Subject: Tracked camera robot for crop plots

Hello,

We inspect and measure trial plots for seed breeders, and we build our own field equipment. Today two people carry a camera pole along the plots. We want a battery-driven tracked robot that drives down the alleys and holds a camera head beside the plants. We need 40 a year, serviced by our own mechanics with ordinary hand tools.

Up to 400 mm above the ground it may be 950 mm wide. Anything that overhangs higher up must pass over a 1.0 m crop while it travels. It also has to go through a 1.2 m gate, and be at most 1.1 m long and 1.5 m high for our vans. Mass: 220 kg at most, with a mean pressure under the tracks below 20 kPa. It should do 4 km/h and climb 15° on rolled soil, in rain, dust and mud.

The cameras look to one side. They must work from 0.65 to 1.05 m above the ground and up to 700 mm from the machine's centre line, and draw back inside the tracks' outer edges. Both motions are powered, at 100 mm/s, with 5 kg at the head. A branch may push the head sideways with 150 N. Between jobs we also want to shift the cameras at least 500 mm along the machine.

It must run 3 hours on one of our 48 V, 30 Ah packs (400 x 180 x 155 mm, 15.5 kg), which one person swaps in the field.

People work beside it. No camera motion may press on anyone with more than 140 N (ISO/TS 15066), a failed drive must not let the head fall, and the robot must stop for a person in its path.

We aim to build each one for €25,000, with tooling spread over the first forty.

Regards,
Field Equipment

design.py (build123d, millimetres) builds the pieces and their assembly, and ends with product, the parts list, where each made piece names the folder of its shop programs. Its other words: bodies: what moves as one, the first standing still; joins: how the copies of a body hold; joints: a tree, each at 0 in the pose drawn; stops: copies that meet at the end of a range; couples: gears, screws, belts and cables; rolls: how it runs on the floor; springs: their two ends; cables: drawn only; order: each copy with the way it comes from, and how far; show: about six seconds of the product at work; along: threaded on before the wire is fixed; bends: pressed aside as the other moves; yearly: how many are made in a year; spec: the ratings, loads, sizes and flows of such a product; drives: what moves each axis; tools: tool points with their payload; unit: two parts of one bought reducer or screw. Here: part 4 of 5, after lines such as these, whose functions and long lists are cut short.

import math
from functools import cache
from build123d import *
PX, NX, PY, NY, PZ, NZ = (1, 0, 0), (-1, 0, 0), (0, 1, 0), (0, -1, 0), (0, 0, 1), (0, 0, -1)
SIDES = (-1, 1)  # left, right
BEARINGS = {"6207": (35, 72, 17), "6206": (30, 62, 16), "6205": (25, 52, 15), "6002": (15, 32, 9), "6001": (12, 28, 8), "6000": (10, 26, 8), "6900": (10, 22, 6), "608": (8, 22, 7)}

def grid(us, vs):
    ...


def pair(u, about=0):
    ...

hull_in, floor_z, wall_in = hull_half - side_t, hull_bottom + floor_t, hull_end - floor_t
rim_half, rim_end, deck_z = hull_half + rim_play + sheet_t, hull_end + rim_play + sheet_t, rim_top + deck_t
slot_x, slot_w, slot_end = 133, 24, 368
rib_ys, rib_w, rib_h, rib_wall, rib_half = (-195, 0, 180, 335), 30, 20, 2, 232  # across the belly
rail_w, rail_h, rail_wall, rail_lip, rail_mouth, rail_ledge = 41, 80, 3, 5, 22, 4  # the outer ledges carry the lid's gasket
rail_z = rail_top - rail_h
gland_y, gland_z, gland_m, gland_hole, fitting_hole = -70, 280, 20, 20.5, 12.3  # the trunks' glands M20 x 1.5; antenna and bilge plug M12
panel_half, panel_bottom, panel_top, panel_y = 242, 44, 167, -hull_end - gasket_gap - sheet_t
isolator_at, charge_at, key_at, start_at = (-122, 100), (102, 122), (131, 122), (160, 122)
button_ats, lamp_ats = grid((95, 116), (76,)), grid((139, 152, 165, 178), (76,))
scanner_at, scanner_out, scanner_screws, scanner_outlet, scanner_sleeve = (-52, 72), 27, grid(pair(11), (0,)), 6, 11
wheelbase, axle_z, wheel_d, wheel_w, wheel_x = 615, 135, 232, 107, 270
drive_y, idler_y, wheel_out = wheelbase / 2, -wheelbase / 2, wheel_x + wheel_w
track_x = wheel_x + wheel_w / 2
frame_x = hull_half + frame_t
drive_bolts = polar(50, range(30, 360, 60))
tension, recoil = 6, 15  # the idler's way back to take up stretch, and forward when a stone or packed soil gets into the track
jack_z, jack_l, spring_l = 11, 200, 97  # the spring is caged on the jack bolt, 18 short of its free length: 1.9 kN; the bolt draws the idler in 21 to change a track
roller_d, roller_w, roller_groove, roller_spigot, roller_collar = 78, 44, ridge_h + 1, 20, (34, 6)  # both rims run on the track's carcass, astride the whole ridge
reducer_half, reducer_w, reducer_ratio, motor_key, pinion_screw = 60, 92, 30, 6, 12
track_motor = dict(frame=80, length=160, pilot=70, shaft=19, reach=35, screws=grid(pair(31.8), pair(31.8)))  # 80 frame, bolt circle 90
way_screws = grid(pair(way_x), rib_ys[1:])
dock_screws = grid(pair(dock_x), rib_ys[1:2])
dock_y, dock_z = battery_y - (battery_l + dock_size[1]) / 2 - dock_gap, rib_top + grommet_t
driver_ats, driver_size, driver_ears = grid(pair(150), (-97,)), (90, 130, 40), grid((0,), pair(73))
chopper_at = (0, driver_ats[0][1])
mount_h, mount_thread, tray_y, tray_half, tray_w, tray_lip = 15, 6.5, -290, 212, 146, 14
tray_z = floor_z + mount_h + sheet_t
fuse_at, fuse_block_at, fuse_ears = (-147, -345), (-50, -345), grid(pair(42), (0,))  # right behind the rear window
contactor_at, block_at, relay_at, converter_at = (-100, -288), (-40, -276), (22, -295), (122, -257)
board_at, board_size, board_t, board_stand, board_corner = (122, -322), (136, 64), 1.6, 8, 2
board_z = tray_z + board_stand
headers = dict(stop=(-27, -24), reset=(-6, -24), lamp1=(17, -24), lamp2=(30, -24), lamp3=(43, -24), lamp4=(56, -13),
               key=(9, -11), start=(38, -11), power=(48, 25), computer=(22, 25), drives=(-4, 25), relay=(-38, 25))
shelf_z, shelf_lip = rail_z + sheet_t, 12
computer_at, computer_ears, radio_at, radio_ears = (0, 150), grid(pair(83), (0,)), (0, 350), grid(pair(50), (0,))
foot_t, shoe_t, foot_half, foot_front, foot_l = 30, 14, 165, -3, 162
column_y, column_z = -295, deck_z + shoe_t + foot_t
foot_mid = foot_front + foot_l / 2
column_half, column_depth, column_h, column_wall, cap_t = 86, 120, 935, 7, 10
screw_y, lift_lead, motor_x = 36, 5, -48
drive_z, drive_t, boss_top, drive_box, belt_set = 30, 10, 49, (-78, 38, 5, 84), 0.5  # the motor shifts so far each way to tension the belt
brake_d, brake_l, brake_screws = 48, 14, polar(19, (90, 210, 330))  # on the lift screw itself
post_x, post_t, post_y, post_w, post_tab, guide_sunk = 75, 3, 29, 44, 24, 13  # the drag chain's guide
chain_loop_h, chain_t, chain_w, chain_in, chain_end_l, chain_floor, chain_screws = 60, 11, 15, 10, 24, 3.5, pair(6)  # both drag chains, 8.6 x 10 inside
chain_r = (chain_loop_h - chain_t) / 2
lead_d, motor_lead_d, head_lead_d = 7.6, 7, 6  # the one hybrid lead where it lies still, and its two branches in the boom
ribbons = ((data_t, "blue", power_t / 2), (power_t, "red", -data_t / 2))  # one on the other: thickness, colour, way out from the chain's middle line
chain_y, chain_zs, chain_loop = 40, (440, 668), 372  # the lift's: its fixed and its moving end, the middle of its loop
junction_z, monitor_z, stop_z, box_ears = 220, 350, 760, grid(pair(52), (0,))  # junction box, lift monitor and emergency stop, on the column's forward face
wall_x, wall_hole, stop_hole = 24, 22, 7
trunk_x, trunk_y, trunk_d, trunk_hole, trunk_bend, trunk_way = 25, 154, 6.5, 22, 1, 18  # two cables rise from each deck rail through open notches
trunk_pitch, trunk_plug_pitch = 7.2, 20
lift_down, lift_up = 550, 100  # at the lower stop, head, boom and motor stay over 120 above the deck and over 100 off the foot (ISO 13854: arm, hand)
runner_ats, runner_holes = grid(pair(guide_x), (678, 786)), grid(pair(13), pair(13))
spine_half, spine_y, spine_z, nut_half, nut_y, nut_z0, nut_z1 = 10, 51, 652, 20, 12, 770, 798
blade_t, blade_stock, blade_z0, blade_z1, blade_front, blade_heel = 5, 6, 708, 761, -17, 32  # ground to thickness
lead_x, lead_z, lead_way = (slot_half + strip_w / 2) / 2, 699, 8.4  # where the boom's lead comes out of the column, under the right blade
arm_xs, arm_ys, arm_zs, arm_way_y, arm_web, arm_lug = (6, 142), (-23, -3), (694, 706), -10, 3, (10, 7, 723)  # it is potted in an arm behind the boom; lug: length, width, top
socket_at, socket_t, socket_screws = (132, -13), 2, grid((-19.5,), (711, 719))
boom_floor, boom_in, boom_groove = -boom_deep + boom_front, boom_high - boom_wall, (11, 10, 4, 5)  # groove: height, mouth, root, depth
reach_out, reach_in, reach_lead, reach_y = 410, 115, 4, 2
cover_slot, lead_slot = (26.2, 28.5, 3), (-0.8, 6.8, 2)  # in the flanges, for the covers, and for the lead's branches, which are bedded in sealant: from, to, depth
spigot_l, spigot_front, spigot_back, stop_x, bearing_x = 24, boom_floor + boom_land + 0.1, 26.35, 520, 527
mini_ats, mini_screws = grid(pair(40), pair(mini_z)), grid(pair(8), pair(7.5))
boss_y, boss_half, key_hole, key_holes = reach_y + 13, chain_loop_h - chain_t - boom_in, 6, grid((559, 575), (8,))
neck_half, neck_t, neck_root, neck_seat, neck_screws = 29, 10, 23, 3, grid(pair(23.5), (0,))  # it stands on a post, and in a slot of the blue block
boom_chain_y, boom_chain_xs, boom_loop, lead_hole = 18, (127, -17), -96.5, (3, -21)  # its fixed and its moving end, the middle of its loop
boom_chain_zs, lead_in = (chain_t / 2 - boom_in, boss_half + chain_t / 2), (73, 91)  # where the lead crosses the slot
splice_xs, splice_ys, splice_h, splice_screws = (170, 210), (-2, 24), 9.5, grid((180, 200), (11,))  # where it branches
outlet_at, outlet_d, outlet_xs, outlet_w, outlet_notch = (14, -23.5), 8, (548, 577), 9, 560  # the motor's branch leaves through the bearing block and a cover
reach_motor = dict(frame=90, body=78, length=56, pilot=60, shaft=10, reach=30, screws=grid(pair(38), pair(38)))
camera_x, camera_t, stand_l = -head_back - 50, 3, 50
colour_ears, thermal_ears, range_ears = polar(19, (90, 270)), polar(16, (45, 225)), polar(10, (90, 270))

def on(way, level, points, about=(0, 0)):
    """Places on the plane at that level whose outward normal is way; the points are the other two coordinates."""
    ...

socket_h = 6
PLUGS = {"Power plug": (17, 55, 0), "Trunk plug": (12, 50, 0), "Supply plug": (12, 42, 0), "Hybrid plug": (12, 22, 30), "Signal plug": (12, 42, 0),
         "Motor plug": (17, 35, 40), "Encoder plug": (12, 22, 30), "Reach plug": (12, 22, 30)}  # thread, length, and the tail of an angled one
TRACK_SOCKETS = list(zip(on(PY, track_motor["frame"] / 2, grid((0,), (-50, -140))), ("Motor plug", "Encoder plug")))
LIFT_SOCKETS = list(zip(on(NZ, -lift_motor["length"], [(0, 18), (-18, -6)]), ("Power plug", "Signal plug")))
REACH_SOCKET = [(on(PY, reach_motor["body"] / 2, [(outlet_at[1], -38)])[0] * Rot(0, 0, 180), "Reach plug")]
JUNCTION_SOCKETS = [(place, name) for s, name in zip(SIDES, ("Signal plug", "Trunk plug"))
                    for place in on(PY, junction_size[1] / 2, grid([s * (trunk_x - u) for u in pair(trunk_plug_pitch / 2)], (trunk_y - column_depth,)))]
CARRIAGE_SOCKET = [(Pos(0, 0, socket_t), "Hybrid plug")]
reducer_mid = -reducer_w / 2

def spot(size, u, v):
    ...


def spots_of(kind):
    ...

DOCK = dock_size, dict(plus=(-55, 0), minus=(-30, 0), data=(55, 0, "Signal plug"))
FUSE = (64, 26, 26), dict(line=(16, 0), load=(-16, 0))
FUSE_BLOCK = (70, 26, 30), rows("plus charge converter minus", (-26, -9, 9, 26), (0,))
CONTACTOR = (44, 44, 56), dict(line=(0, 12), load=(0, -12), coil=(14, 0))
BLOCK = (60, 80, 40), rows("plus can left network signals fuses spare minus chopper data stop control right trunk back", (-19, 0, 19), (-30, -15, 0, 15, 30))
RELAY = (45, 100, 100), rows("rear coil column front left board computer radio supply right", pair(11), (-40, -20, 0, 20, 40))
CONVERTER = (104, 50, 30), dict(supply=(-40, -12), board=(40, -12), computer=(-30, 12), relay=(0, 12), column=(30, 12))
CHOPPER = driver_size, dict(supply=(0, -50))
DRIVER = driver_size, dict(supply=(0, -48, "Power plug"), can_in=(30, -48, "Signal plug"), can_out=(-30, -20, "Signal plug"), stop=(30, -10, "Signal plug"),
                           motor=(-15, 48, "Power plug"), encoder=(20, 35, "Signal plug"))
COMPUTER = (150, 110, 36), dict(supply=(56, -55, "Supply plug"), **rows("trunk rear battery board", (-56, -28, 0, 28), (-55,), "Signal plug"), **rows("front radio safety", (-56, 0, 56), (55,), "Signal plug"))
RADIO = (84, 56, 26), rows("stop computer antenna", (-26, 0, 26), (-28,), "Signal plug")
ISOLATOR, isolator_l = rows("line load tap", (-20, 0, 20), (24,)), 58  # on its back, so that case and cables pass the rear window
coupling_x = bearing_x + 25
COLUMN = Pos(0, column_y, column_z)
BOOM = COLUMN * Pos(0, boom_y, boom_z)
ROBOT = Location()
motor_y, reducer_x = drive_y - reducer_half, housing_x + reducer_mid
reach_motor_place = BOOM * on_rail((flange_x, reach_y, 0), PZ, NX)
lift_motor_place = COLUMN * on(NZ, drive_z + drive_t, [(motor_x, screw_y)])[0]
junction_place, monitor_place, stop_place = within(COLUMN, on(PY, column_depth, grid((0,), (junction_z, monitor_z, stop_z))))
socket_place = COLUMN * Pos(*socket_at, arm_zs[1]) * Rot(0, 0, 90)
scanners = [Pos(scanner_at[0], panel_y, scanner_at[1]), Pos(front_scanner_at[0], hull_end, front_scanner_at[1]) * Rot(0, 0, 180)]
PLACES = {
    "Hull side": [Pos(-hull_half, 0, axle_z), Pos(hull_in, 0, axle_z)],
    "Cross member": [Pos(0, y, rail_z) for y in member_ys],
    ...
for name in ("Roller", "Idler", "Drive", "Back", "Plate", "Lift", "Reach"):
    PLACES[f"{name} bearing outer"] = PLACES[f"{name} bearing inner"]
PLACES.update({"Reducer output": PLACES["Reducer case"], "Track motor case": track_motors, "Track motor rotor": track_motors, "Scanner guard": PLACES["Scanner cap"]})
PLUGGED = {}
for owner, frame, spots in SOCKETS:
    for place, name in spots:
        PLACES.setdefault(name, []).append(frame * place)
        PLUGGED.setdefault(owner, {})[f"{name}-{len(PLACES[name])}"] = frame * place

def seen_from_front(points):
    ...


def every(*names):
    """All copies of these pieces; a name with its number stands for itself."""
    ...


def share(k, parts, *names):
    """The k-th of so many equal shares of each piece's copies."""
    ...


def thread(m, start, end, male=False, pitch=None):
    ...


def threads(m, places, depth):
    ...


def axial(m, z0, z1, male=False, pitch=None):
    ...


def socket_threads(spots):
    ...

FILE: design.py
def unit(name, finish, grams, tapped=(), **more):
    return {"bought": name, "finish": finish, "grams": grams, **({"threads": list(tapped)} if tapped else {}), **more}


FOAM = ("foam", "black rubber")  # closed-cell EPDM, self-adhesive
STEEL, SHEET, ZINCED, SHAFT, TURNING = "mild steel S235", "steel DC01", "galvanised steel DX51D", "steel C45", "free-cutting steel 11SMnPb30"
PLATE, PROFILE, FOLDING = "aluminium 6061-T6", "aluminium 6063-T6", "aluminium 5052-H32"
BLACK, DARK, HEAD_GREY, GREY, MAST, BRIGHT = "#343436 paint", "#42454c paint", "#36383e paint", "#a4a6ac paint", "#85888f paint", "aluminium"
MADE = {
    "Hull floor": (STEEL, BLACK), "Hull side": (STEEL, BLACK), "Cross member": (STEEL, BLACK), "Rear panel": (SHEET, BLACK), "Bumper": ("ASA", "#f0935f plastic"),
    "Rim": (FOLDING, DARK), "Deck": (FOLDING, "#e4e4e6 paint"), "Front bar": (PROFILE, BRIGHT), "Fender": (FOLDING, "#6f727b paint"), "Deck rail": (PROFILE, BRIGHT),
    "Floor rib": (STEEL, BLACK), "Battery hatch": (FOLDING, BLACK), "Rail cap": (FOLDING, BRIGHT), "Drain tube": (PROFILE, BRIGHT), "Panel gasket": FOAM, "Lid gasket": FOAM, "Hatch gasket": FOAM,
    "Knob": ("ASA", "#1270e0 plastic"), "Track": ("rubber NR", "#2e2f33 rubber"), "Sprocket": (PLATE, GREY), "Idler": (PLATE, GREY), "Outer plate": (PLATE, GREY),
    "Hub": (PLATE, GREY), "Track frame": ("structural steel S355", BLACK), "Bearing housing": (PLATE, BRIGHT), "Drive shaft": (SHAFT, "zinc steel"), "Wheel spacer": (TURNING, "zinc steel"),
    "Idler axle": (SHAFT, "zinc steel"), "Idler spacer": (TURNING, "zinc steel"), "Bearing spacer": (TURNING, "zinc steel"), "Tension lug": (STEEL, "zinc steel"), "Roller axle": (SHAFT, "zinc steel"),
    "Idler slide": (PLATE, BRIGHT), "Gib": (STEEL, "zinc steel"), "Roller": ("acetal (POM)", "black plastic"), "Battery tray": (FOLDING, BRIGHT), "Battery strap": (STEEL, "zinc steel"),
    "Power tray": (FOLDING, BRIGHT), "Control shelf": (FOLDING, BRIGHT), "Controller board": ("FR4", "green plastic"),
    "Foot": (PLATE, "#413f45 paint"), "Shoe": (PLATE, "#413f45 paint"), "Nut bar": (STEEL, "zinc steel"), "Column body": (PROFILE, MAST), "Column cover": (FOLDING, MAST),
    "Column cap": (PLATE, MAST), "Nameplate": (FOLDING, DARK), "Heel": (PLATE, MAST), "Drive plate": (PLATE, BRIGHT), "Post": (PLATE, BRIGHT), "Retainer": ("structural steel S355", "zinc steel"),
    "Slot strip": (PROFILE, BRIGHT), "Strip holder": (PLATE, DARK), "Chain guide": (STEEL, BLACK), "Carriage plate": (PLATE, BRIGHT), "Nut block": (PLATE, BRIGHT),
    "Left blade": (STEEL, "zinc steel"), "Right blade": (STEEL, "zinc steel"), "Flag": (ZINCED, "zinc steel"), "Blue block": (PLATE, "#2f6fe0 paint"),
    "Boom": (PROFILE, "#c4c6cd paint"), "Boom cover": (FOLDING, "#c4c6cd paint"), "Slide": (PLATE, BRIGHT), "End block": (PLATE, DARK), "Bearing block": (PLATE, BRIGHT),
    "Motor plate": (PLATE, "#8b878b paint"), "Head bracket": (PLATE, HEAD_GREY), "Head housing": (PLATE, HEAD_GREY), "Head back": (PLATE, HEAD_GREY),
    "Camera plate": (FOLDING, BLACK), "Bezel": (PLATE, BRIGHT),
    "Tray guide": (FOLDING, BRIGHT), "Tray keeper": (FOLDING, BRIGHT), "Strap pad": FOAM, "Stop post": (PLATE, BRIGHT), "Socket arm": (PLATE, BRIGHT),
}
# Screws without a lock nut are set with threadlocker. Those through the hull, the bearing housings' flanges, the rails' caps, the boxes on the column and the joints of the head are set with sealant.
STANDARD = {
    "ISO4762 M3x8": ["Reach rail screw", "Slide screw", "Head hub screw"], "ISO4762 M3x12": ["Limit switch screw"], "ISO4762 M3x16": ["Socket screw"], "ISO4762 M3x20": ["Guide screw"],
    "ISO4762 M4x8": ["Bumper screw", "Scanner screw", "Power unit screw", "Control unit screw"], "ISO4762 M4x10": ["Runner screw"], "ISO4762 M4x12": ["Box screw"],
    "ISO4762 M4x16": ["Lift rail screw", "Lift motor screw", "Reach nut screw"],
    "ISO4762 M5x16": ["Bar screw", "Reach motor screw"], "ISO4762 M5x20": ["Lift nut screw"], "ISO4762 M5x25": ["Dock screw"], "ISO4762 M6x14": ["Blue block screw"],
    "ISO4762 M6x20": ["Track motor screw", "Shoe screw", "Nut block screw", "Neck screw", "Stop post screw"], "ISO4762 M6x25": ["Heel screw"], "ISO4762 M6x50": ["Post screw"],
    "ISO4762 M8x25": ["Frame screw", "Lug screw", "Spine screw"], "ISO4762 M8x30": ["Gib screw"], "ISO4762 M8x35": ["Hub screw"], "ISO4762 M8x40": ["Foot screw"],
    "ISO4762 M8x65": ["Drive bolt"], "ISO4762 M12x35": ["Axle screw"], "ISO4017 M12x200": ["Jack bolt"], "ISO4017 M16x75": ["Foot bolt"],
    "ISO4026 M3x3": ["Knob screw"], "ISO4026 M3x6": ["Pulley screw"], "ISO4026 M4x4": ["Pinion screw"], "ISO2338 6x30": ["Blue block pin"], "INSERT M3x3": ["Knob insert"],
    "ISO7380 M3x6": ["Board screw", "Flag screw", "Cover screw", "Boom cover screw"], "ISO7380 M3x8": ["Stand screw", "Camera screw"], "ISO7380 M3x10": ["Retainer screw"], "ISO7380 M4x10": ["Hatch screw"],
    "ISO7380 M5x8": ["Tray screw"], "ISO7380 M5x12": ["Shelf screw", "Bracket screw"], "ISO7380 M5x16": ["Keeper screw"], "ISO7380 M6x16": ["Deck rail screw", "Lid screw"],
    "ISO7380 M8x20": ["Shaft screw"],
    "ISO10642 M3x8": ["Panel screw", "Chain screw"], "ISO10642 M3x10": ["Rail cap screw", "Splice screw"], "ISO10642 M3x12": ["Strip screw", "Head screw"],
    "ISO10642 M3x16": ["Holder screw", "Guide top screw", "Brake screw"], "ISO10642 M4x12": ["Motor plate screw"], "ISO10642 M5x12": ["Boom screw"], "ISO10642 M5x20": ["Shelf bolt"],
    "ISO10642 M5x25": ["Ear screw"], "ISO10642 M6x40": ["Blade screw"], "ISO10642 M8x30": ["Cap screw"], "ISO10642 M12x30": ["Idler screw"],
    "ISO4032 M12": ["Tow nut"], "ISO4035 M12": ["Jack nut"], "ISO7040 M5": ["Driver nut", "Deck nut", "Strap nut"], "ISO7040 M6": ["Blade nut"], "ISO7040 M8": ["Frame nut", "Gib nut"], "ISO7040 M12": ["Spring nut"],
    "ISO7089 M4": ["Lift motor washer"], "ISO7089 M16": ["Foot washer"], "CLINCH M4": ["Tray nut", "Control unit nut"], "CLINCH M6": ["Lid nut"], "STANDOFF M3x6": ["Panel standoff"],
    "STUD M5x8": ["Floor stud"], "STUD M5x12": ["Deck stud", "Strap stud"], "STUD M5x15": ["Driver stud"], "STANDOFF M3x10": ["Board standoff"], "STANDOFF M4x6": ["Hatch standoff"], "INSERT M4x6": ["Bumper insert"],
    **{f"BEARING {size}": [f"{n} bearing {r}" for n in names for r in ("inner", "outer")] for size, names in
       {"6205": ["Idler"], "6002": ["Roller", "Plate"], "6001": ["Lift"], "6000": ["Reach"], "6900": ["Top"], "608": ["End"]}.items()},  # Lift and Reach: angular-contact 7001 and 7000
}
REDUCER = "right-angle hypoid reducer 30:1, 130 N m, hollow output 25"
TRACK_MOTOR = "brushless servo motor 48 V 650 W 3000 rpm, 80 frame, with encoder and brake 24 V 3.2 N m with hand release"
LIFT_MOTOR = "integrated servo motor 48 V 200 W, 60 frame, with absolute encoder and its output, safe torque off, safely limited torque and brake 1.3 N m"
REACH_MOTOR = "integrated flat servo motor 48 V 150 W, 90 frame, with absolute encoder, safely limited torque and brake 0.5 N m"
SCREW_BRAKE, STOP_STATION = "spring-applied brake 24 V 0.6 N m with speed sensor", "emergency stop mushroom button 24 V in its box, two break contacts"
SCANNER, ISOLATOR_NAME = "laser scanner 24 V 3 W with Ethernet, two inputs that choose its field, and two field outputs", "battery isolator switch 60 V 100 A with square spindle 6"
UNITS = {
    "Roller circlip": unit("circlip DIN 471 15 x 1", "blackened steel", 1, material="spring steel", flexible=True), "Shaft washer": unit("shaft end washer 8.4 x 35 x 3", "zinc steel", 21),
    **{name: unit("washer DIN 7349 13 x 30 x 6", "zinc steel", 27) for name in ("Axle washer", "Spring washer", "Tow washer")},
    "Recoil spring": unit("die spring ISO 10243 heavy load 32 x 115, 107 N/mm", "blackened steel", 290, material="spring steel"),
    "Tow eye": unit("eye bolt DIN 580 M12", "zinc steel", 170, axial(12, 0, -20.5, True)), "Shaft seal": unit("double-lip shaft seal 42 x 72 x 7", "black rubber", 30, material="rubber NBR"),
    "Track cord": unit("endless rubberised aramid cord ply 1.2 x 103 x 1993", "black rubber", 310),
    **{f"{name} bearing {part}": unit(f"ball bearing {size}-2RS, {' x '.join(map(str, BEARINGS[size]))}", "steel", grams)
       for name, size, weights in (("Drive", "6207", (110, 180)), ("Back", "6206", (75, 125))) for part, grams in zip(("inner", "outer"), weights)},
    "Blade pin": unit("slotted spring pin ISO 8752 6 x 30", "blackened steel", 4), "Strip pin": unit("slotted spring pin ISO 8752 4 x 16", "blackened steel", 1),
    "Drain hose": unit("EPDM hose 9.5 x 14, cut to length", "black rubber", 3, material="rubber EPDM"), "Hose clip": unit("band hose clip 14 x 5", "stainless steel", 1),
    "Dock grommet": unit("isolating grommet 8 x 14 x 20, 12 high", "black rubber", 3, material="rubber EPDM"), "Dock ferrule": unit("flanged ferrule 5.5 x 8 x 12 for grommets", "zinc steel", 6),
    "Lift monitor": unit("safe speed monitor 24 V 2 W in its box: two encoder inputs, three switch inputs, brake output 1 A, safe torque off output, CANopen Safety", "yellow plastic", 190),
    "Boom splice": unit("moulded Y splitter 60 V 12 A with data pairs and two M3 inserts", "black plastic", 14, threads(3, on(NZ, 0, splice_screws), 6)),
    "Reducer key": unit("parallel key DIN 6885 A 8 x 7 x 70", "steel", 30), "Sprocket key": unit("parallel key DIN 6885 A 8 x 7 x 70", "steel", 30),
    "Reducer case": unit(REDUCER, "aluminium", 3200, threads(8, on(PZ, 0, drive_bolts), 18) + threads(6, on(NX, -reducer_half, track_motor["screws"], (0, reducer_mid)), 14)),
    "Reducer output": unit(REDUCER, "steel", 1050), "Reducer pinion": unit(REDUCER, "steel", 70, threads(4, on(PY, 13.5, [(0, pinion_screw)]), 4)),
    "Track motor case": unit(TRACK_MOTOR, "black paint", 2500, socket_threads(TRACK_SOCKETS)), "Track motor rotor": unit(TRACK_MOTOR, "steel", 900),
    "Isolator case": unit(ISOLATOR_NAME, "black plastic", 260, axial(22, -2, 4.5, True, 1)), "Isolator spindle": unit(ISOLATOR_NAME, "steel", 10),
    "Isolator nut": unit("panel nut M22 x 1", "chrome", 8, axial(22, 0, 4, pitch=1)),
    "Charge socket": unit("charging socket GX20 60 V 10 A with cap", "chrome", 35, axial(20, 0, -12, True, 1)), "Socket nut": unit("panel nut M20 x 1", "chrome", 4, axial(20, 0, 3, pitch=1)),
    "Key switch": unit("key switch 16 mm 24 V", "chrome", 25, axial(16, 0, -12, True, 1)), "Start button": unit("push button 16 mm 24 V with lit ring", "#6f9fe0 plastic", 18, axial(16, 0, -12, True, 1)),
    "Switch nut": unit("panel nut M16 x 1", "chrome", 3, axial(16, 0, 3, pitch=1)),
    "Stop button": unit("stop push button 12 mm 24 V, two break contacts", "red plastic", 10, axial(12, 0, -12, True, 1)),
    "Reset button": unit("push button 12 mm 24 V", "#c8c040 plastic", 10, axial(12, 0, -12, True, 1)),
    "Button nut": unit("panel nut M12 x 1", "chrome", 1, axial(12, 0, 2.5, pitch=1)), "Antenna nut": unit("panel nut M12 x 1", "chrome", 1, axial(12, 0, 2.5, pitch=1)),
    **{f"{name} lamp": unit(f"{name.lower()} indicator lamp 8 mm 24 V 10 mA", f"{colour} plastic", 4, axial(8, 0, -10, True, 0.75))
       for name, colour in dict(Blue="#8088f0", Red="#e03050", Yellow="#f0d840", Green="#70e080").items()},
    "Lamp nut": unit("panel nut M8 x 0.75", "chrome", 1, axial(8, 0, 2.5, pitch=0.75)),
    "Scanner body": unit(SCANNER, "black plastic", 70, threads(4, on(PY, 0, scanner_screws), 6.5)),
    "Scanner cap": unit(SCANNER, "#d8d010 plastic", 30), "Scanner guard": unit(SCANNER, "#d8d010 plastic", 8),
    "Stop box": unit(STOP_STATION, "yellow plastic", 140), "Emergency stop": unit(STOP_STATION, "red plastic", 30),
    "Antenna": unit("low-profile radio antenna", "black plastic", 45, axial(12, 0, -14, True, 1)),
    "Battery": unit("lithium iron phosphate battery 48 V 30 Ah with protection, thermistor, management and handle", "#25487c plastic", 15500),
    "Battery dock": unit("blind-mate battery connector 60 V 120 A with data contacts", "black plastic", 380, socket_threads(spots_of(DOCK))),
    "Brake chopper": unit("brake chopper 48 V with resistor, 1500 W peak", "aluminium", 520),
    "Fuse block": unit("fuse block 80 V: charging way 10 A with blocking diode, converter way 5 A", "black plastic", 70),
    "Track driver": unit("servo driver 48 V 20 A, 40 A peak, with CAN, safe torque off, encoder output and brake output", "black paint", 550, socket_threads(spots_of(DRIVER))),
    "Rubber mount": unit("rubber mount 16 x 15, M5 both ends", "black rubber", 12, axial(5, 0, mount_thread) + axial(5, mount_h, mount_h - mount_thread)),

    "Main fuse": unit("fuse 80 V 60 A in holder", "black plastic", 70), "Contactor": unit("contactor 60 V 100 A with precharge, coil 24 V", "black plastic", 250),
    "Distribution block": unit("distribution block 60 V 100 A with fused ways and data terminals", "grey plastic", 260), "Safety relay": unit("configurable safety relay 24 V, two channels, with speed and direction inputs, muting, CANopen Safety and Ethernet, on a screw-mount base", "yellow plastic", 300),
    "Converter": unit("converter 48 V to 24 V 150 W with input fuse", "aluminium", 300), "Computer": unit("fanless computer 24 V 25 W", "#303338 paint", 900, socket_threads(spots_of(COMPUTER))),
    "Radio": unit("data radio 24 V 4 W with stop and hold-to-run contacts", "aluminium", 180, socket_threads(spots_of(RADIO))),
    "Cable gland": unit("cable gland M20 x 1.5 with a seal for two cables", "grey plastic", 12, axial(gland_m, 0, -7, True, 1.5)),
    "Blanking plug": unit("blanking plug M20 x 1.5", "grey plastic", 4, axial(gland_m, 0, -7, True, 1.5)), "Gland nut": unit("gland lock nut M20 x 1.5", "chrome", 6, axial(gland_m, 0, 4, pitch=1.5)),
    **{name: unit("gland lock nut M12 x 1.5", "chrome", 2, axial(12, 0, 3, pitch=1.5)) for name in ("Head gland nut", "Bilge nut")},
    "Bilge plug": unit("drain and breather plug M12 x 1.5", "chrome", 8, axial(12, 0, -6.5, True, 1.5)),
    "Head gland": unit("cable gland M12 x 1.5", "chrome", 12, axial(12, 0, -9.5, True, 1.5)),
    "Lid shim": unit("self-adhesive shim washer 6.6 x 16 x 1.5, from a set of 0.5 to 3", "stainless steel", 2),
    "Bar cap": unit("tube plug 60 x 40", "black plastic", 10, material="HDPE"), "Rail nut": unit("flush blind rivet nut M6", "zinc steel", 3, axial(6, 0, 14)),
    **{name: unit("flush blind rivet nut M5", "zinc steel", 2, axial(5, 0, 12)) for name in ("Rivet nut", "Shelf nut", "Rib nut")},
    "Carriage socket": unit("hybrid panel socket M12 x 1, 60 V 12 A with signal contacts", "chrome", 12, axial(12, 0, -6, True, 1) + socket_threads(CARRIAGE_SOCKET)),
    **{name: unit(f"keyed {'angled ' * bool(PLUGS[name][2])}plug M{PLUGS[name][0]} x 1, {contacts}", finish, grams, axial(PLUGS[name][0], 0.5, socket_h, pitch=1)) for name, contacts, finish, grams in (
        ("Power plug", "60 V 40 A with signal contacts", "chrome", 45), ("Motor plug", "60 V 40 A with brake contacts", "chrome", 50), ("Trunk plug", "one pole, 60 V 40 A", "chrome", 20),
        ("Supply plug", "60 V 12 A", "black plastic", 10), ("Signal plug", "8 contacts, 60 V 2 A", "black plastic", 10), ("Encoder plug", "12 contacts, 30 V 1.5 A", "black plastic", 12),
        ("Hybrid plug", "60 V 12 A with signal contacts", "black plastic", 10), ("Reach plug", "60 V 12 A with signal contacts", "black plastic", 12))},
    **{name: unit("self-adhesive brush strip 6 wide, bristles 12", "black plastic", 14, material="PA6", flexible=True) for name in ("Column brush", "Boom brush")},
    "Screw brake case": unit(SCREW_BRAKE, "blackened steel", 110, threads(3, on(PZ, brake_l, brake_screws), 7)), "Screw brake disc": unit(SCREW_BRAKE, "steel", 35),
    "Lift rail": unit("linear guide rail HGR15 x 880", "steel", 1280), "Lift runner": unit("linear guide block HGH15CA", "steel", 180, threads(4, on(PZ, 28, runner_holes), 5)),
    "Reach rail": unit("linear guide rail MGN9 x 700", "steel", 270), "Reach runner": unit("linear guide block MGN9H", "steel", 26, threads(3, on(PZ, 10, mini_screws), 3)),
    "Limit switch": unit("optical fork sensor 24 V", "black plastic", 6),
    "Lift screw": unit("ball screw 1605 with nut", "steel", 1350, axial(12, 24, 33, True, 1)), "Lift nut": unit("ball screw 1605 with nut", "steel", 190),
    "Reach screw": unit("ball screw 1204 with nut", "steel", 600, axial(10, bearing_x + 16, coupling_x, True, 1)), "Reach nut": unit("ball screw 1204 with nut", "steel", 100),
    "Lift lock nut": unit("bearing lock nut M12 x 1", "blackened steel", 12, axial(12, 0, 8, pitch=1)), "Reach lock nut": unit("bearing lock nut M10 x 1", "blackened steel", 9, axial(10, 0, 8, pitch=1)),
    "Lift motor case": unit(LIFT_MOTOR, "black paint", 1200, socket_threads(LIFT_SOCKETS)), "Lift motor rotor": unit(LIFT_MOTOR, "steel", 350),
    "Reach motor case": unit(REACH_MOTOR, "#1c1c20 paint", 750, threads(5, on(PZ, 0, reach_motor["screws"]), 8) + socket_threads(REACH_SOCKET)),
    "Reach motor cap": unit(REACH_MOTOR, "#66646a paint", 150), "Reach motor rotor": unit(REACH_MOTOR, "steel", 250),
    "Screw pulley": unit("timing pulley HTD 3M 30 teeth, bore 10", "aluminium", 24, [thread(3, (0, -12, 15), (0, -5, 15))]),
    "Motor pulley": unit("timing pulley HTD 3M 30 teeth, bore 14", "aluminium", 20, [thread(3, (0, -12, 15), (0, -7, 15))]),
    "Lift belt": unit("timing belt HTD 186-3M-9", "black rubber", 4, material="rubber CR"), "Coupling": unit("clamp coupling 25 x 30, bores 8 and 10", "aluminium", 32),
    "Lift buffer": unit("polyurethane buffer 20 x 16, M4", "#d8a030 rubber", 7, axial(4, 0, -5.5, True)), "Reach buffer": unit("polyurethane buffer 12 x 20, M4", "#d8a030 rubber", 4, axial(4, 0, -5.5, True)),
    "Junction box": unit("junction box 48 V 40 A with fused ways, 24 V terminals and a converter to single-pair Ethernet", "grey plastic", 330, socket_threads(JUNCTION_SOCKETS)),
    "Chain end": unit("end bracket of drag chain 11 x 15, loop 60 high", "black plastic", 2, material="PA6"),
    "Chain anchor": unit("tapped end bracket of drag chain 11 x 15, loop 60 high", "aluminium", 5, threads(3, on(PZ, chain_floor, grid((0,), chain_screws)), chain_floor)),
    "Head hub": unit("camera hub with Ethernet switch and single-pair uplink, 24 V to 12 V 20 W", "aluminium", 45), "Camera stand": unit("hexagon standoff M3 x 50", "brass", 10, axial(3, 0, -5.5, True) + axial(3, stand_l, stand_l - 8)),
    "Colour camera": unit("colour camera 12 V 3 W with lens", "black paint", 95, threads(3, on(PZ, 0, seen_from_front(colour_ears)), 5)),
    "Thermal camera": unit("thermal camera 12 V 2 W with lens", "black paint", 50, threads(3, on(PZ, 0, seen_from_front(thermal_ears)), 5)),
    "Range finder": unit("laser range finder 12 V 1 W", "black paint", 15, threads(3, on(PZ, 0, seen_from_front(range_ears)), 5)),
    "Colour window": unit("glass window 37 x 2", "clear", 5, material="glass"), "Thermal window": unit("germanium window 32 x 2", "#f4f4f0 paint", 9, material="glass"),
    "Range window": unit("infrared filter window 14 x 2", "#08080a paint", 1, material="glass"),
}
pieces = {name: {"folder": name.lower().replace(" ", "_"), "material": material, "finish": finish} for name, (material, finish) in MADE.items()}
pieces.update({name: {"bought": size} for size, names in STANDARD.items() for name in names}, **UNITS)
for name in ("Foot bolt", "Foot washer", "Panel screw"):
    pieces[name]["finish"] = "blackened steel"
pieces["Deck stud"]["finish"] = MADE["Deck"][1]  # coated with its sheet
pieces["Socket arm"]["threads"] = [thread(12, (*socket_at, 0), (*socket_at, arm_zs[1] - arm_zs[0]), pitch=1)]

HANDS, ROLLERS = ("left", "right"), len(PLACES["Roller"])
bodies = {"hull": ["Hull floor-1"]}
for k, hand in enumerate(HANDS):
    bodies[f"{hand} sprocket"] = share(k, 2, "Sprocket", "Drive shaft", "Drive bearing inner", "Back bearing inner", "Bearing spacer", "Shaft washer", "Shaft screw", "Reducer key", "Sprocket key", "Reducer output", "Wheel spacer", "Plate bearing inner") + share(k, 4, "Hub", "Hub screw")
    bodies[f"{hand} rotor"] = share(k, 2, "Track motor rotor", "Reducer pinion", "Pinion screw")
    bodies[f"{hand} idler"] = share(k, 2, "Idler", "Idler bearing outer")
    bodies[f"{hand} tensioner"] = share(k, 2, "Idler slide", "Idler axle", "Idler screw", "Idler bearing inner", "Idler spacer", "Jack bolt", "Jack nut", "Spring washer", "Spring nut") + share(k + 2, 4, "Hub", "Hub screw")
bodies.update({f"roller {k + 1}": share(k, ROLLERS, "Roller", "Roller bearing outer") for k in range(ROLLERS)})
bodies.update({
    "knob": every("Knob", "Knob insert", "Knob screw", "Isolator spindle"),
    "column": every("Foot", "Shoe", "Shoe screw", "Foot washer", "Foot bolt", "Nut bar", "Column body", "Foot screw", "Heel", "Heel screw", "Lift rail", "Lift rail screw", "Limit switch",
                    "Limit switch screw", "Drive plate", "Post", "Post screw", "Ear screw", "Lift bearing outer", "Retainer-1", "Lift motor case", "Lift motor screw", "Lift belt", "Lift buffer", "Slot strip",
                    "Strip screw", "Chain guide", "Guide screw", "Junction box", "Stop box", "Emergency stop", "Box screw", "Chain end-1", "Column cap", "Top bearing outer", "Strip holder", "Holder screw",
                    "Screw brake case", "Brake screw", "Guide top screw", "Cap screw", "Column cover", "Column brush", "Cover screw", "Nameplate", "Lift motor washer",
                    "Stop post", "Stop post screw", "Strip pin", "Lift monitor", *PLUGGED["junction"], *PLUGGED["lift"]) + share(0, 2, "Retainer screw") + share(0, 4, "Chain screw"),
    "lift screw": every("Lift screw", "Lift bearing inner", "Top bearing inner", "Lift lock nut", "Screw pulley", "Pulley screw-1", "Screw brake disc"),
    "lift rotor": every("Lift motor rotor", "Motor pulley", "Pulley screw-2"),
    "carriage": every("Carriage plate", "Lift runner", "Runner screw", "Nut block", "Spine screw", "Nut block screw", "Left blade", "Right blade", "Blade screw", "Flag", "Flag screw", "Lift nut", "Lift nut screw",
                      "Blue block", "Blue block screw", "Neck screw", "Slide", "Reach runner", "Slide screw", "Reach nut", "Reach nut screw", "Chain end-2", "Chain end-3",
                      "Blade nut", "Blade pin", "Blue block pin", "Socket arm", "Carriage socket", "Socket screw", *PLUGGED["carriage"]) + share(1, 4, "Chain screw") + share(2, 4, "Chain screw"),
    "boom": every("Boom", "Reach rail", "Reach rail screw", "Bearing block", "Reach bearing outer", "Retainer-2", "Motor plate", "Motor plate screw", "Reach motor case", "Reach motor cap",
                  "Reach motor screw", "End block", "End bearing outer", "Reach buffer", "Boom screw", "Boom cover", "Boom brush", "Boom cover screw", "Chain anchor", "Head bracket", "Shelf bolt", "Head back",
                  "Bracket screw", "Head hub", "Head hub screw", "Head gland", "Head gland nut", "Camera stand", "Camera plate", "Stand screw", "Colour camera", "Thermal camera", "Range finder", "Camera screw",
                  "Head housing", "Bezel", "Colour window", "Thermal window", "Range window", "Head screw", "Boom splice", "Splice screw", *PLUGGED["reach"]) + share(1, 2, "Retainer screw") + share(3, 4, "Chain screw"),
    "reach screw": every("Reach screw", "Reach bearing inner", "End bearing inner", "Reach lock nut", "Coupling", "Reach motor rotor"),
})


def joined(kind, name, *hosts):
    """Joins the copies of a piece, in equal shares, to their hosts."""
    guests, hosts = every(name), every(*hosts)
    return [[guest, hosts[k * len(hosts) // len(guests)], kind] for k, guest in enumerate(guests)]


joins = [
    *joined("weld", "Hull side", "Hull floor"), *joined("weld", "Cross member", "Hull side-1"), *joined("weld", "Cross member", "Hull side-2"), *joined("weld", "Floor rib", "Hull floor"),  # MIG, in a jig
    *joined("press", "Hatch standoff", "Hull floor"), *joined("press", "Floor stud", "Hull floor"), *joined("press", "Driver stud", "Hull floor"), *joined("press", "Deck stud", "Deck"),
    *joined("press", "Panel standoff", "Hull floor"), *joined("press", "Lid nut", "Hull side"), *joined("press", "Control unit nut", "Control shelf"),
    *joined("press", "Board standoff", "Power tray"), *joined("press", "Tray nut", "Power tray"), *joined("press", "Bar cap", "Front bar"),
    *joined("press", "Bumper insert", "Bumper"), *joined("press", "Knob insert", "Knob"),  # knurled and set hot
    *joined("crimp", "Rivet nut", "Front bar"), *[[nut_, f"Cross member-{k % 3 + 1}", "crimp"] for k, nut_ in enumerate(every("Rail nut"))],
    *[[nut_, f"Floor rib-{rib_ys.index(y) + 1}", "crimp"] for nut_, (_, y) in zip(every("Rib nut"), dock_screws + way_screws)],
    *[[nut_, f"Cross member-{k % 2 + 2}", "crimp"] for k, nut_ in enumerate(every("Shelf nut"))],  # rivet nuts bulge behind the wall as they are set
    *joined("overmould", "Track", "Track cord"),
    *joined("press", "Roller bearing outer", "Roller"), *joined("press", "Idler bearing outer", "Idler"), *joined("press", "Drive bearing outer", "Bearing housing"),
    *joined("press", "Drive bearing inner", "Drive shaft"), *joined("press", "Shaft seal", "Bearing housing"), *joined("press", "Plate bearing outer", "Outer plate"),
    *joined("press", "Top bearing inner", "Lift screw"), *joined("press", "End bearing inner", "Reach screw"),
    *joined("press", "Back bearing outer", "Bearing housing"), *joined("press", "Back bearing inner", "Drive shaft"), *joined("press", "Strap stud", "Battery tray"),
    *joined("press", "Blade pin", "Nut block"), *joined("press", "Strip pin", "Slot strip"),
    *joined("press", "Blue block pin", "Blue block"),  # m6 in H7, in this piece alone, on the bench
    *joined("clamp", "Coupling", "Reach screw"), *joined("clamp", "Coupling", "Reach motor rotor"),
    *joined("glue", "Hatch gasket", "Battery hatch"), *joined("glue", "Panel gasket", "Rear panel"), *joined("glue", "Lid gasket", "Rim"), *joined("glue", "Strap pad", "Battery strap"),
    *joined("glue", "Column brush", "Column cover"), *joined("glue", "Boom brush", "Boom cover"), *joined("glue", "Lid shim", "Hull side"),  # self-adhesive
    *joined("weld", "Drain tube", "Rail cap"),  # TIG, all round
    *joined("press", "Drain hose", "Drain tube"), *joined("clamp", "Hose clip", "Drain hose"),
    *joined("glue", "Deck", "Rim"),  # bedded in MS polymer, which keeps the rain from creeping between them
    *joined("glue", "Nameplate", "Column cover"), *joined("glue", "Bezel", "Head housing"), *joined("glue", "Colour window", "Bezel"),
    *joined("glue", "Thermal window", "Head housing"), *joined("glue", "Range window", "Head housing"),
]


def at(frame, *point):
    return list((frame * Pos(*point)).position)


def joint(name, kind, parent, moves, point, axis, **more):
    return {"name": name, "type": kind, "on": parent, "moves": moves, "at": list(point), "axis": list(axis), **more}


column_back, column_forward = -slot_end - column_y - foot_front, slot_end - column_y - foot_front - foot_l
joints = [
    *[j for s, hand in zip(SIDES, HANDS) for j in (
        joint(f"{hand} drive", "hinge", "hull", f"{hand} sprocket", (s * track_x, drive_y, axle_z), NX),
        joint(f"{hand} rotor", "hinge", "hull", f"{hand} rotor", (s * reducer_x, motor_y, axle_z), PY),
        joint(f"{hand} recoil", "slide", "hull", f"{hand} tensioner", (s * (frame_x + jack_z), idler_y, axle_z), PY, range=[0, recoil]),
        joint(f"{hand} idler", "hinge", f"{hand} tensioner", f"{hand} idler", (s * track_x, idler_y, axle_z), NX))],
    *[joint(f"roller {k + 1}", "hinge", "hull", f"roller {k + 1}", at(place, 0, 0, roller_w / 2), NX) for k, place in enumerate(PLACES["Roller"])],
    joint("isolator", "hinge", "hull", "knob", (isolator_at[0], panel_y, isolator_at[1]), NY, range=[0, 90], holds_by=["Isolator spindle-1", "Isolator case-1"]),
    joint("column", "slide", "hull", "column", at(COLUMN, 0, foot_mid, -foot_t), PY, range=[column_back, column_forward], holds_by=["Nut bar-1", "Deck rail-1"]),
    joint("lift", "slide", "column", "carriage", at(COLUMN, 0, screw_y, nut_z1), PZ, range=[-lift_down, lift_up]),
    joint("lift screw", "hinge", "column", "lift screw", at(COLUMN, 0, screw_y, boss_top), PZ),
    joint("lift rotor", "hinge", "column", "lift rotor", at(COLUMN, motor_x, screw_y, boss_top), PZ),
    joint("reach", "slide", "carriage", "boom", at(BOOM, 0, reach_y, 0), NX, range=[-reach_in, reach_out]),
    joint("reach screw", "hinge", "boom", "reach screw", at(BOOM, bearing_x, reach_y, 0), PX),
]


def put(names, way, travel=40, **more):
    return {"put": every(*names.split(", ")) if isinstance(names, str) else names, "from": list(way), "travel": travel, **more}


def first(name):
    return {"put": every(*name.split(", ")) if isinstance(name, str) else name}


def group(name, *steps):
    return {"group": name, "steps": list(steps)}


def bearing(name, k=0):
    return [f"{name} bearing inner-{k + 1}", f"{name} bearing outer-{k + 1}"]


def plug_in(*owners):
    return [put([name], [round(v) for v in Plane(place).z_dir], 20) for owner in owners for name, place in PLUGGED[owner].items()]


def track_side(k):
    """The steps on one side: frame and drive, and later the running gear."""
    hand, out, inward = HANDS[k], (SIDES[k], 0, 0), (-SIDES[k], 0, 0)
    mine = lambda *names: share(k, 2, *names)
    moves = lambda x, y=-4: [[x * inward[0], 0, 0], [0, y, 0], [0, 0, 300]]
    over_ribs = [[40 * inward[0], 0, 0], [0, 0, 15], [0, -40, 0], [0, 0, 300]]
    frame = [
        put(mine("Track frame"), out), put(mine("Frame screw"), out), put(mine("Frame nut"), inward), put(mine("Roller axle"), out),
        {"put": mine("Axle washer"), "path": over_ribs}, {"put": mine("Axle screw"), "path": over_ribs},
        group(f"{hand} slide", first(mine("Idler slide")), put(mine("Idler axle"), out), put(mine("Idler screw"), inward)),
        group(f"{hand} tensioner", first(mine("Tension lug")), put(mine("Jack bolt"), PY, jack_l + 10), *[put(mine(name), NY, jack_l) for name in ("Recoil spring", "Spring washer", "Spring nut", "Jack nut")],
              put([f"@{hand} slide"], NY, 50)),
        put([f"@{hand} tensioner"], out), put(mine("Gib"), out), put(mine("Gib screw", "Lug screw"), out), put(mine("Gib nut"), inward),
        group(f"{hand} shaft", first(mine("Bearing housing")), put(bearing("Back", k), inward), put(mine("Bearing spacer"), out, 60), put(bearing("Drive", k), out), put(mine("Shaft seal"), out),
              put(mine("Drive shaft"), out, 170), put(mine("Reducer key"), PY)),
        {"put": [f"@{hand} shaft"], "path": moves(156)},
        group(f"{hand} gearmotor", first(mine("Reducer case", "Reducer output", "Reducer pinion")), put(mine("Track motor case", "Track motor rotor"), NY, 50), put(mine("Track motor screw"), NY, 170),
              put(mine("Pinion screw"), PZ, 60)),
        {"put": [f"@{hand} gearmotor"], "path": moves(95)}, put(mine("Drive bolt"), out, 80),
        put(mine("Shaft washer"), inward), put(mine("Shaft screw"), inward),
    ]
    gear = []
    for r in range(k * ROLLERS // 2, (k + 1) * ROLLERS // 2):
        gear += [group(f"roller {r + 1}", first([f"Roller-{r + 1}"]), put(bearing("Roller", 2 * r), inward), put(bearing("Roller", 2 * r + 1), out)), put([f"@roller {r + 1}"], out, 100)]
    gear += [
        put(mine("Roller circlip"), out), put(mine("Sprocket key"), PY), put(mine("Sprocket"), out, 140),
        group(f"{hand} idler", first(mine("Idler")), put(bearing("Idler", 2 * k), inward), put(bearing("Idler", 2 * k + 1), out)), put([f"@{hand} idler"], out, 140),
        {"put": mine("Track cord"), "in_place": "wound"}, {"put": mine("Track"), "in_place": "wound"},  # one moulding, worked over the wheels while the jack bolt draws the idler in
        put(mine("Wheel spacer", "Idler spacer"), out),
        group(f"{hand} plate", first(mine("Outer plate")), put(bearing("Plate", k), out)), put([f"@{hand} plate"], out),
        put([f"Hub-{k + 1}", f"Hub-{k + 3}"], out), put([f"Hub screw-{k + 1}", f"Hub screw-{k + 3}"], out, 60),
    ]
    return frame, gear


def deck_rail(k):
    out, inward = (SIDES[k], 0, 0), (-SIDES[k], 0, 0)
    nuts = [{"put": [name], "path": [[x, 0, 0], [0, 0, 90]]} for name, x in zip(share(k, 2, "Gland nut"), (16, -16))]
    caps = [step for n, way in ((k, NY), (k + 2, PY)) for step in (
        group(f"rail cap {n + 1}", first(share(n, 4, "Rail cap")), put(share(n, 4, "Drain tube"), way)), put([f"@rail cap {n + 1}"], way), put(share(n, 4, "Rail cap screw"), way))]
    return [group(f"{HANDS[k]} rail", first(share(k, 2, "Deck rail")), put(share(k, 2, "Cable gland"), inward), put(share(k, 2, "Blanking plug"), out), *nuts, put(share(k, 2, "Nut bar"), NY, 300), *caps),
            put([f"@{HANDS[k]} rail"], PZ, 100)]


order = [
    first("Hull floor"), put("Floor stud, Driver stud", NZ), put("Panel standoff", PY), put("Hatch standoff", NY), put("Floor rib", PZ, 320),
    group("left side", first("Hull side-1"), put(share(0, 2, "Lid nut"), PX)), put(["@left side"], NX), put("Cross member", PZ, 120),
    group("right side", first("Hull side-2"), put(share(1, 2, "Lid nut"), NX)), put(["@right side"], PX), put("Rail nut, Shelf nut, Rib nut", PZ, 100),
    put(share(1, 2, "Scanner body", "Scanner cap", "Scanner guard"), PY), put(share(1, 2, "Scanner screw"), NY, 90),
    put("Antenna, Tow eye", PY, 60), put("Antenna nut, Tow washer", NY, 90), put("Tow nut", NY, 90), put("Bilge plug", NZ), put("Bilge nut", PZ),
    *[{"put": every(name), "path": [[0, 0, 10], [0, -900, 0]]} for name in ("Tray guide", "Tray keeper")], put("Keeper screw", PZ), *track_side(0)[0], *track_side(1)[0],
    group("panel", first("Rear panel"), put("Panel gasket", PY), put("Isolator case, Isolator spindle", PY), put("Isolator nut", NY),
          group("knob", first("Knob"), put("Knob insert", PZ)), put(["@knob"], NY), put("Knob screw", PZ),
          *[step for part, nut_ in zip(("Charge socket", "Key switch", "Start button", "Stop button", "Reset button", "Blue lamp", "Red lamp", "Yellow lamp", "Green lamp"),
                                       every("Socket nut", "Switch nut", "Button nut", "Lamp nut")) for step in (put(part, NY), put(nut_, PY))],
          put(share(0, 2, "Scanner body", "Scanner cap", "Scanner guard"), NY), put(share(0, 2, "Scanner screw"), PY)),
    put(["@panel"], NY, 80), put("Panel screw", NY),
    group("dock", first("Battery dock"), put("Dock grommet", PZ), put("Dock ferrule", PZ)),
    {"put": ["@dock"], "path": [[0, 0, 3], [0, -40, 0], [0, 0, 300]]}, put("Dock screw", PZ),
    put("Track driver, Brake chopper", PZ, 320), put("Driver nut", PZ), *plug_in("dock", "drivers", "motors"), put("Rubber mount", PZ),
    group("power tray", first("Power tray"), put("Board standoff, Tray nut", NZ), put("Main fuse, Fuse block, Contactor, Distribution block, Safety relay, Converter, Controller board", PZ),
          put("Power unit screw, Board screw", PZ, 120)),
    put(["@power tray"], PZ, 320), put("Tray screw", PZ),
    group("shelf", first("Control shelf"), put("Control unit nut", NZ), put("Computer, Radio", PZ), put("Control unit screw", PZ, 50), *plug_in("shelf")),
    put(["@shelf"], PZ, 100), put("Shelf screw", PZ), *deck_rail(0), *deck_rail(1), put("Deck rail screw", PZ, 100),
    put(share(0, 2, "Drain hose"), NY), put(share(1, 2, "Drain hose"), PY), {"put": every("Hose clip"), "in_place": "opened"},
    group("bumper", first("Bumper"), put("Bumper insert", PY)), put(["@bumper"], NY), put("Bumper screw", PY, 100),
    group("lid", first("Deck"), put("Deck stud", PZ), put("Rim", NZ), put("Deck nut", NZ), put("Lid gasket", NZ, 80),
          group("front bar", first("Front bar"), put("Rivet nut", NZ)), put(["@front bar"], PZ), put("Bar screw", NZ, 80), put("Bar cap-1", NX), put("Bar cap-2", PX)),
    put(share(0, 2, "Lid shim"), NX), put(share(1, 2, "Lid shim"), PX),  # picked to suit the hull as welded
    put(["@lid"], PZ, 80), put("Fender-1", NX), put(share(0, 2, "Lid screw"), NX, 160), put("Fender-2", PX), put(share(1, 2, "Lid screw"), PX, 160),
    *track_side(0)[1], *track_side(1)[1],
    group("drawer", first("Battery tray"), put("Strap stud", NZ), put("Battery", PZ),
          *[step for k in range(2) for step in (group(f"strap {k + 1}", first(share(k, 2, "Battery strap")), put(share(k, 2, "Strap pad"), NZ, 180)), put([f"@strap {k + 1}"], PZ, 180))], put("Strap nut", PZ)),
    put(["@drawer"], PY, 450), group("hatch", first("Battery hatch"), put("Hatch gasket", NY)), put(["@hatch"], PY), put("Hatch screw", PY),
    group("column", first("Column body"), put("Lift rail", NY, 80), put("Lift rail screw", NY, 80), put("Limit switch", NY, 80), put("Limit switch screw", NY, 80),
          put(["Lift runner-1", "Lift runner-3"], PZ, 320), put(["Lift runner-2", "Lift runner-4"], PZ, 220),
          group("carriage", first("Carriage plate"), put("Nut block", NY), put("Spine screw, Nut block screw", PY), put("Flag", PY), put("Flag screw", PY), put("Left blade", NX), put("Right blade", PX),
                put("Blade screw", NX, 50), put("Blade nut", PX), put("Blade pin", PX), put("Chain end-2", PX), put(share(1, 4, "Chain screw"), PX),
                put("Lift screw, Lift nut", PZ, 960), put("Lift nut screw", PZ, 100), put("Screw brake case, Screw brake disc", PZ),
                put(bearing("Top"), PZ)),  # pressed on by its inner ring, on the bench, with the screw's lower end on the anvil
          put(["@carriage"], NY, 80), put("Runner screw", NY, 100),
          group("lift drive", first("Drive plate"), put(bearing("Lift", 0), PZ), put(bearing("Lift", 1), PZ), put("Retainer-1", PZ),
                put("Stop post", PZ), put("Stop post screw", NZ), put(share(0, 2, "Retainer screw") + ["Lift buffer-1"], PZ),
                put("Lift motor case, Lift motor rotor", PZ, 50), put("Lift motor washer", PZ, 150), put("Lift motor screw", PZ, 150), *plug_in("lift")),
          put(["@lift drive"], NZ, 240), put("Ear screw", PY), put("Lift lock nut", NZ), put("Screw pulley, Motor pulley", NZ), put("Pulley screw", NY),
          {"put": ["Lift belt-1"], "in_place": "wound"},  # slid on together with both pulleys, with the motor slackened
          group("strip", first("Slot strip"), put("Strip pin", PZ)), put(["@strip"], NY), put("Strip screw", NY),
          group("foot", first("Foot"), put("Shoe", NZ), put("Shoe screw", NZ), put("Post", PZ)), put(["@foot"], NZ, 50), put("Heel", PY), put("Foot screw", NZ, 60), put("Heel screw", PY), put("Post screw", PZ, 300),
          group("chain guide", first("Chain guide"), put("Chain end-1", NX), put(share(0, 4, "Chain screw"), NX)),
          put(["@chain guide"], NY, 90), put("Guide screw", NZ), put("Junction box, Lift monitor", PY), put("Stop box, Emergency stop", PY), put("Box screw", PY, 60),
          group("cap", first("Column cap"), put("Lift buffer-2, Strip holder", NZ), put("Holder screw", PZ)), put(["@cap"], PZ, 120), put("Cap screw, Guide top screw, Brake screw", PZ),
          group("cover", first("Column cover"), put("Column brush", PY)), put(["@cover"], NY, 90), put(share(0, 2, "Cover screw"), NX), put(share(1, 2, "Cover screw"), PX), put("Nameplate", NY)),
    put(["@column"], PZ, 60), put("Foot washer", PZ), put("Foot bolt", PZ, 90), *plug_in("junction"),
    group("boom", first("Boom"), put("Reach rail", PY, 60), put("Reach rail screw", PY, 60), put("Chain anchor, Boom splice", PY), put(share(3, 4, "Chain screw") + every("Splice screw"), NZ),
          put(["Reach runner-3", "Reach runner-4"], NX, 300), put(["Reach runner-1", "Reach runner-2"], NX, 220),
          group("slide", first("Slide"), put("Chain end-3", PZ), put(share(2, 4, "Chain screw"), PZ), put("Reach screw, Reach nut", PX, 320), put("Reach nut screw", PX)), put(["@slide"], PY, 60), put("Slide screw", PY, 50),
          group("bearing block", first("Bearing block"), put(bearing("Reach", 1), NX), put(bearing("Reach", 0), NX), put("Retainer-2", NX), put(share(1, 2, "Retainer screw", "Reach buffer"), NX)),
          put(["@bearing block"], PX, 100), put("Boom cover", NX, 820),
          put(bearing("End"), NX), group("end block", first("End block"), put(share(0, 2, "Reach buffer"), PX)), put(["@end block"], NX, 60),
          put(share(0, 2, "Boom screw"), PZ), put(share(1, 2, "Boom screw"), NZ), put("Reach lock nut", PX, 70), put("Coupling", PX, 50), put("Motor plate", PX), put("Motor plate screw", PX),
          put("Reach motor case, Reach motor cap, Reach motor rotor", PX, 50), put("Reach motor screw", NX), *plug_in("reach"),
          put("Boom cover screw", PY), put("Boom brush-1", PY), put("Boom brush-2", PY),
          group("blue block", first("Blue block"), put("Blue block pin", PX, 50)), put(["@blue block"], PY), put("Neck screw", PY),
          group("head", first("Head back"), put("Head gland", PX), put("Head gland nut", NX), put("Head bracket", PX), put("Bracket screw", NX), put("Head hub, Camera stand", NX), put("Head hub screw", NX),
                group("cameras", first("Camera plate"), put("Colour camera, Thermal camera, Range finder", PX), put("Camera screw", NX)), put(["@cameras"], NX, 50), put("Stand screw", NX),
                group("housing", first("Head housing"), put("Bezel, Thermal window, Range window", NX), put("Colour window", NX)), put(["@housing"], NX, 100), put("Head screw", PX)),
          put(["@head"], NX, 80), put("Shelf bolt", NZ)),
    put(["@boom"], NY, 40), *[{"put": share(k, 2, "Blue block screw"), "path": [[s * 100, 0, 0], [0, 0, 100]]} for k, s in enumerate(SIDES)],
    group("arm", first("Socket arm"), put("Carriage socket", PZ)), put(["@arm"], NZ), put("Socket screw", PX), *plug_in("carriage"),
]


def cable(d, colour, *legs):
    """A cable along straight runs; each leg is (body, frame, corners). A bend has three diameters and a little more, or the radius that follows its corner's place."""
    corners = [(body, Vector(at(frame, *p[:3])), [*p, 3.06 * d][3]) for body, frame, points in legs for p in points]
    through = [[corners[0][0], corners[0][1], (corners[1][1] - corners[0][1]).normalized()]]
    for (_, a, _), (body, b, radius), (_, c, _) in zip(corners, corners[1:], corners[2:]):
        u, v = (b - a).normalized(), (c - b).normalized()
        half = math.radians(u.get_angle(v)) / 2
        run = max(radius * math.tan(half), 4)
        marks = [(b, u)] if half < 0.001 else [(b - u * run, u), (b + (v - u).normalized() * run * math.tan(half / 2), (u + v).normalized()), (b + v * run, v)]
        through += [[body, p, way] for p, way in marks if min((p - through[-1][1]).length, (p - corners[-1][1]).length) > 1.5]
    through.append([corners[-1][0], corners[-1][1], (corners[-1][1] - corners[-2][1]).normalized()])
    return {"d": d, "finish": f"{colour} rubber", "through": [[body, [round(x, 2) for x in p], [round(x, 3) for x in way]] for body, p, way in through]}


def wire(d, colour, *points):
    return cable(d, colour, ("hull", ROBOT, points))


def arch(d, colour, a, b, z, *between, start=()):
    """From one terminal up to the height z, across, and down to the other; from a wall it first runs from start to a."""
    return wire(d, colour, *start, a, (*a[:2], z), *[(*p, z) for p in between], (*b[:2], z), b)


def to_shelf(d, colour, a, b, z, riser, start=()):
    """From a terminal up to the height z, across to the riser's y behind a socket on the shelf, up, and forward into its plug."""
    return wire(d, colour, *start, a, (*a[:2], z), (b[0], riser, z), (b[0], riser, b[2]), b)


def service_loop(d, colour, start, y, z, b):
    """From the rear panel forward to y, and back at the height z to its terminal: with this slack the panel comes 150 and more out of the hull."""
    x, _, level = start[-1]
    return wire(d, colour, *start, (x, y, level), (b[0], y, z), (*b[:2], z), b)


def tail(frame, place, name):
    """Where the cable leaves a plug."""
    _, length, angled = PLUGS[name]
    return at(frame * place, 0, angled, length)


def terminals(place, z, kind):
    frame, size = Pos(*place, z), kind[0]
    return {key: tail(frame, spot(size, u, v), *name) if name else at(frame, u, v, size[2] + 5) for key, (u, v, *name) in kind[1].items()}


dock, fuse, fuses = terminals((0, dock_y), dock_z, DOCK), terminals(fuse_at, tray_z, FUSE), terminals(fuse_block_at, tray_z, FUSE_BLOCK)
contactor, bus, relay = terminals(contactor_at, tray_z, CONTACTOR), terminals(block_at, tray_z, BLOCK), terminals(relay_at, tray_z, RELAY)
converter, chopper, drivers = terminals(converter_at, tray_z, CONVERTER), terminals(chopper_at, floor_z, CHOPPER), [terminals(p, floor_z, DRIVER) for p in driver_ats]
computer, radio = terminals(computer_at, shelf_z, COMPUTER), terminals(radio_at, shelf_z, RADIO)
isolator = {name: (isolator_at[0] + u, panel_y + isolator_l + 5, isolator_at[1] + v) for name, (u, v) in ISOLATOR.items()}
header = {name: (board_at[0] + u, board_at[1] + v, board_z + board_t) for name, (u, v) in headers.items()}
panel_leads = dict(stop=(button_ats[0], 24), reset=(button_ats[1], 24), key=(key_at, 28), start=(start_at, 28), **{f"lamp{k + 1}": (p, 22) for k, p in enumerate(lamp_ats)})
rear_leads, front_leads = [[at(place, u, scanner_outlet, 0) for u in pair(2.4)] for place in scanners]
charge_lead = (charge_at[0], panel_y + 24, charge_at[1])
rear_runs = [[(x, y, z), (x, y + 12, z), (x + 42, -372, 105)] for x, y, z in rear_leads]
trunk_r, rail_loop_r = 3.06 * trunk_d + trunk_pitch / 2, 22
rail_loop, lower_run, under_foot, front_way = 100, rail_z + rail_wall + trunk_d / 2 + 0.1, deck_z + shoe_t - 4, (408, 236)
lift_power, lift_signals = [tail(COLUMN.inverse() * lift_motor_place, *socket) for socket in LIFT_SOCKETS]
chain_xs, brake_z = (post_x - chain_t / 2, spine_half + blade_t + chain_t / 2), column_h - 4
lead_rise = chain_floor + lead_d / 2 + 0.1 - chain_t / 2  # in a chain's end bracket


def trunk(s, colour, u, terminal, socket):
    """From the distribution block through a deck rail's gland, round a rolling loop, and up through nut bar, shoe and foot; u is its lane in the pair."""
    x, lane, beside, upper_run = s * (slot_x + u), s * (40 + u), s * (slot_x - rail_w / 2 + 2 + trunk_r + u), lower_run + 2 * rail_loop_r
    end, riser, inboard, turn = tail(junction_place, *socket), column_y + foot_mid - u, s * (trunk_x - u), rail_loop + rail_loop_r
    return cable(trunk_d, colour,
                 ("hull", ROBOT, [terminal, (*terminal[:2], gland_z), (lane, terminal[1] + 36, gland_z), (lane, gland_y - u, gland_z), (beside, gland_y - u, gland_z, trunk_r + u), (beside, -35, gland_z),
                                  (x, 20, lower_run), (x, turn, lower_run, rail_loop_r)]),
                 ("column", ROBOT, [(x, turn, upper_run, rail_loop_r), (x, riser, upper_run), (x, riser, under_foot), (inboard, riser, under_foot, trunk_r + u), (inboard, end[1], under_foot),
                                    (inboard, end[1], column_z + 20), (*end[:2], end[2] - 20), end]))


def lift_loop(u=0):
    """The two legs of the lift's drag chain, from the fixed to the moving side; u is the way out from its middle line."""
    return [(body, COLUMN, [(x - s * u, chain_y, chain_loop - chain_r - u, chain_r + u)]) for body, x, s in zip(("column", "carriage"), chain_xs, SIDES)]

def reach_loop(u=0):
    """The same in the boom."""
    return [(body, BOOM, [(boom_loop - chain_r - u, boom_chain_y, z + s * u, chain_r + u)]) for body, z, s in zip(("boom", "carriage"), boom_chain_zs, SIDES)]


def column_lead():
    """From the junction box under the drive plate and up the chain's guide, as ribbons through the chain, and under the right blade into the socket's arm."""
    x, z, (fixed, moving), (z0, z1) = wall_x + 3, junction_z - 4, chain_xs, chain_zs
    held, carried = fixed - lead_rise, moving + lead_rise
    return [cable(lead_d, "black", ("column", COLUMN, [(x, column_depth, z), (x, 96.5, z), (x, 96.5, 20), (64.5, 82, 20), (66, 12, 20), (66, 12, z0 + 80), (held, 59, z0 + 80), (held, 59, z0 + 44),
                                                       (held, chain_y, z0 + 23), (held, chain_y, z0)])),
            *[cable(t, colour, ("column", COLUMN, [(held + u, chain_y, z0), (held + u, chain_y, z0 - 18), (fixed + u, chain_y, z0 - 38)]), *lift_loop(u),
                    ("carriage", COLUMN, [(moving - u, chain_y, z1 - 38), (carried - u, chain_y, z1 - 18), (carried - u, chain_y, z1)])) for t, colour, u in ribbons],
            cable(lead_d, "black", ("carriage", COLUMN, [(carried, chain_y, z1), (carried, chain_y, lead_z), (lead_x, 7, lead_z), (lead_x, arm_way_y, lead_z)]))]


def boom_lead():
    """From the splitter, as ribbons through the boom's chain, and out through the slot beside the neck to the carriage's plug."""
    y, (fixed, moving), (x0, x1), end = boom_chain_y, boom_chain_zs, boom_chain_xs, tail(BOOM.inverse() * socket_place, *CARRIAGE_SOCKET[0])
    held, carried, lane = fixed + lead_rise, moving + lead_rise, boss_y + lead_d / 2 + 0.3
    return [cable(lead_d, "black", ("boom", BOOM, [(splice_xs[0], y, splice_z), (x0 + 37, y, splice_z), (x0 + 18, y, held), (x0, y, held)])),
            *[cable(t, colour, ("boom", BOOM, [(x0, y, held - u), (x0 - 18, y, held - u), (x0 - 38, y, fixed - u)]), *reach_loop(u),
                    ("carriage", BOOM, [(x1 - 38, y, moving + u), (x1 - 18, y, carried + u), (x1, y, carried + u)])) for t, colour, u in ribbons],
            cable(lead_d, "black", ("carriage", BOOM, [(x1, y, carried), (neck_half + 3, y, carried), (neck_half + 20, lane, 0), (lead_in[0], lane, 0), (lead_in[1] - 1, *end[1:]), end]))]


def branch(d, way, far, *onward):
    """From the splitter along the groove in the boom's floor, as far as far."""
    x, y, z = splice_xs[way > 0], lead_hole[0], d / 2 - boom_in - lead_slot[2] + 0.1
    return cable(d, "black", ("boom", BOOM, [(x, y, splice_z), (x + 10 * way, y, splice_z), (x + 35 * way, y, z), (far, y, z), *onward]))


splice_z, reach_end = splice_h / 2 - boom_in, tail(BOOM.inverse() * reach_motor_place, *REACH_SOCKET[0])
outlet_x = outlet_xs[1] - 6
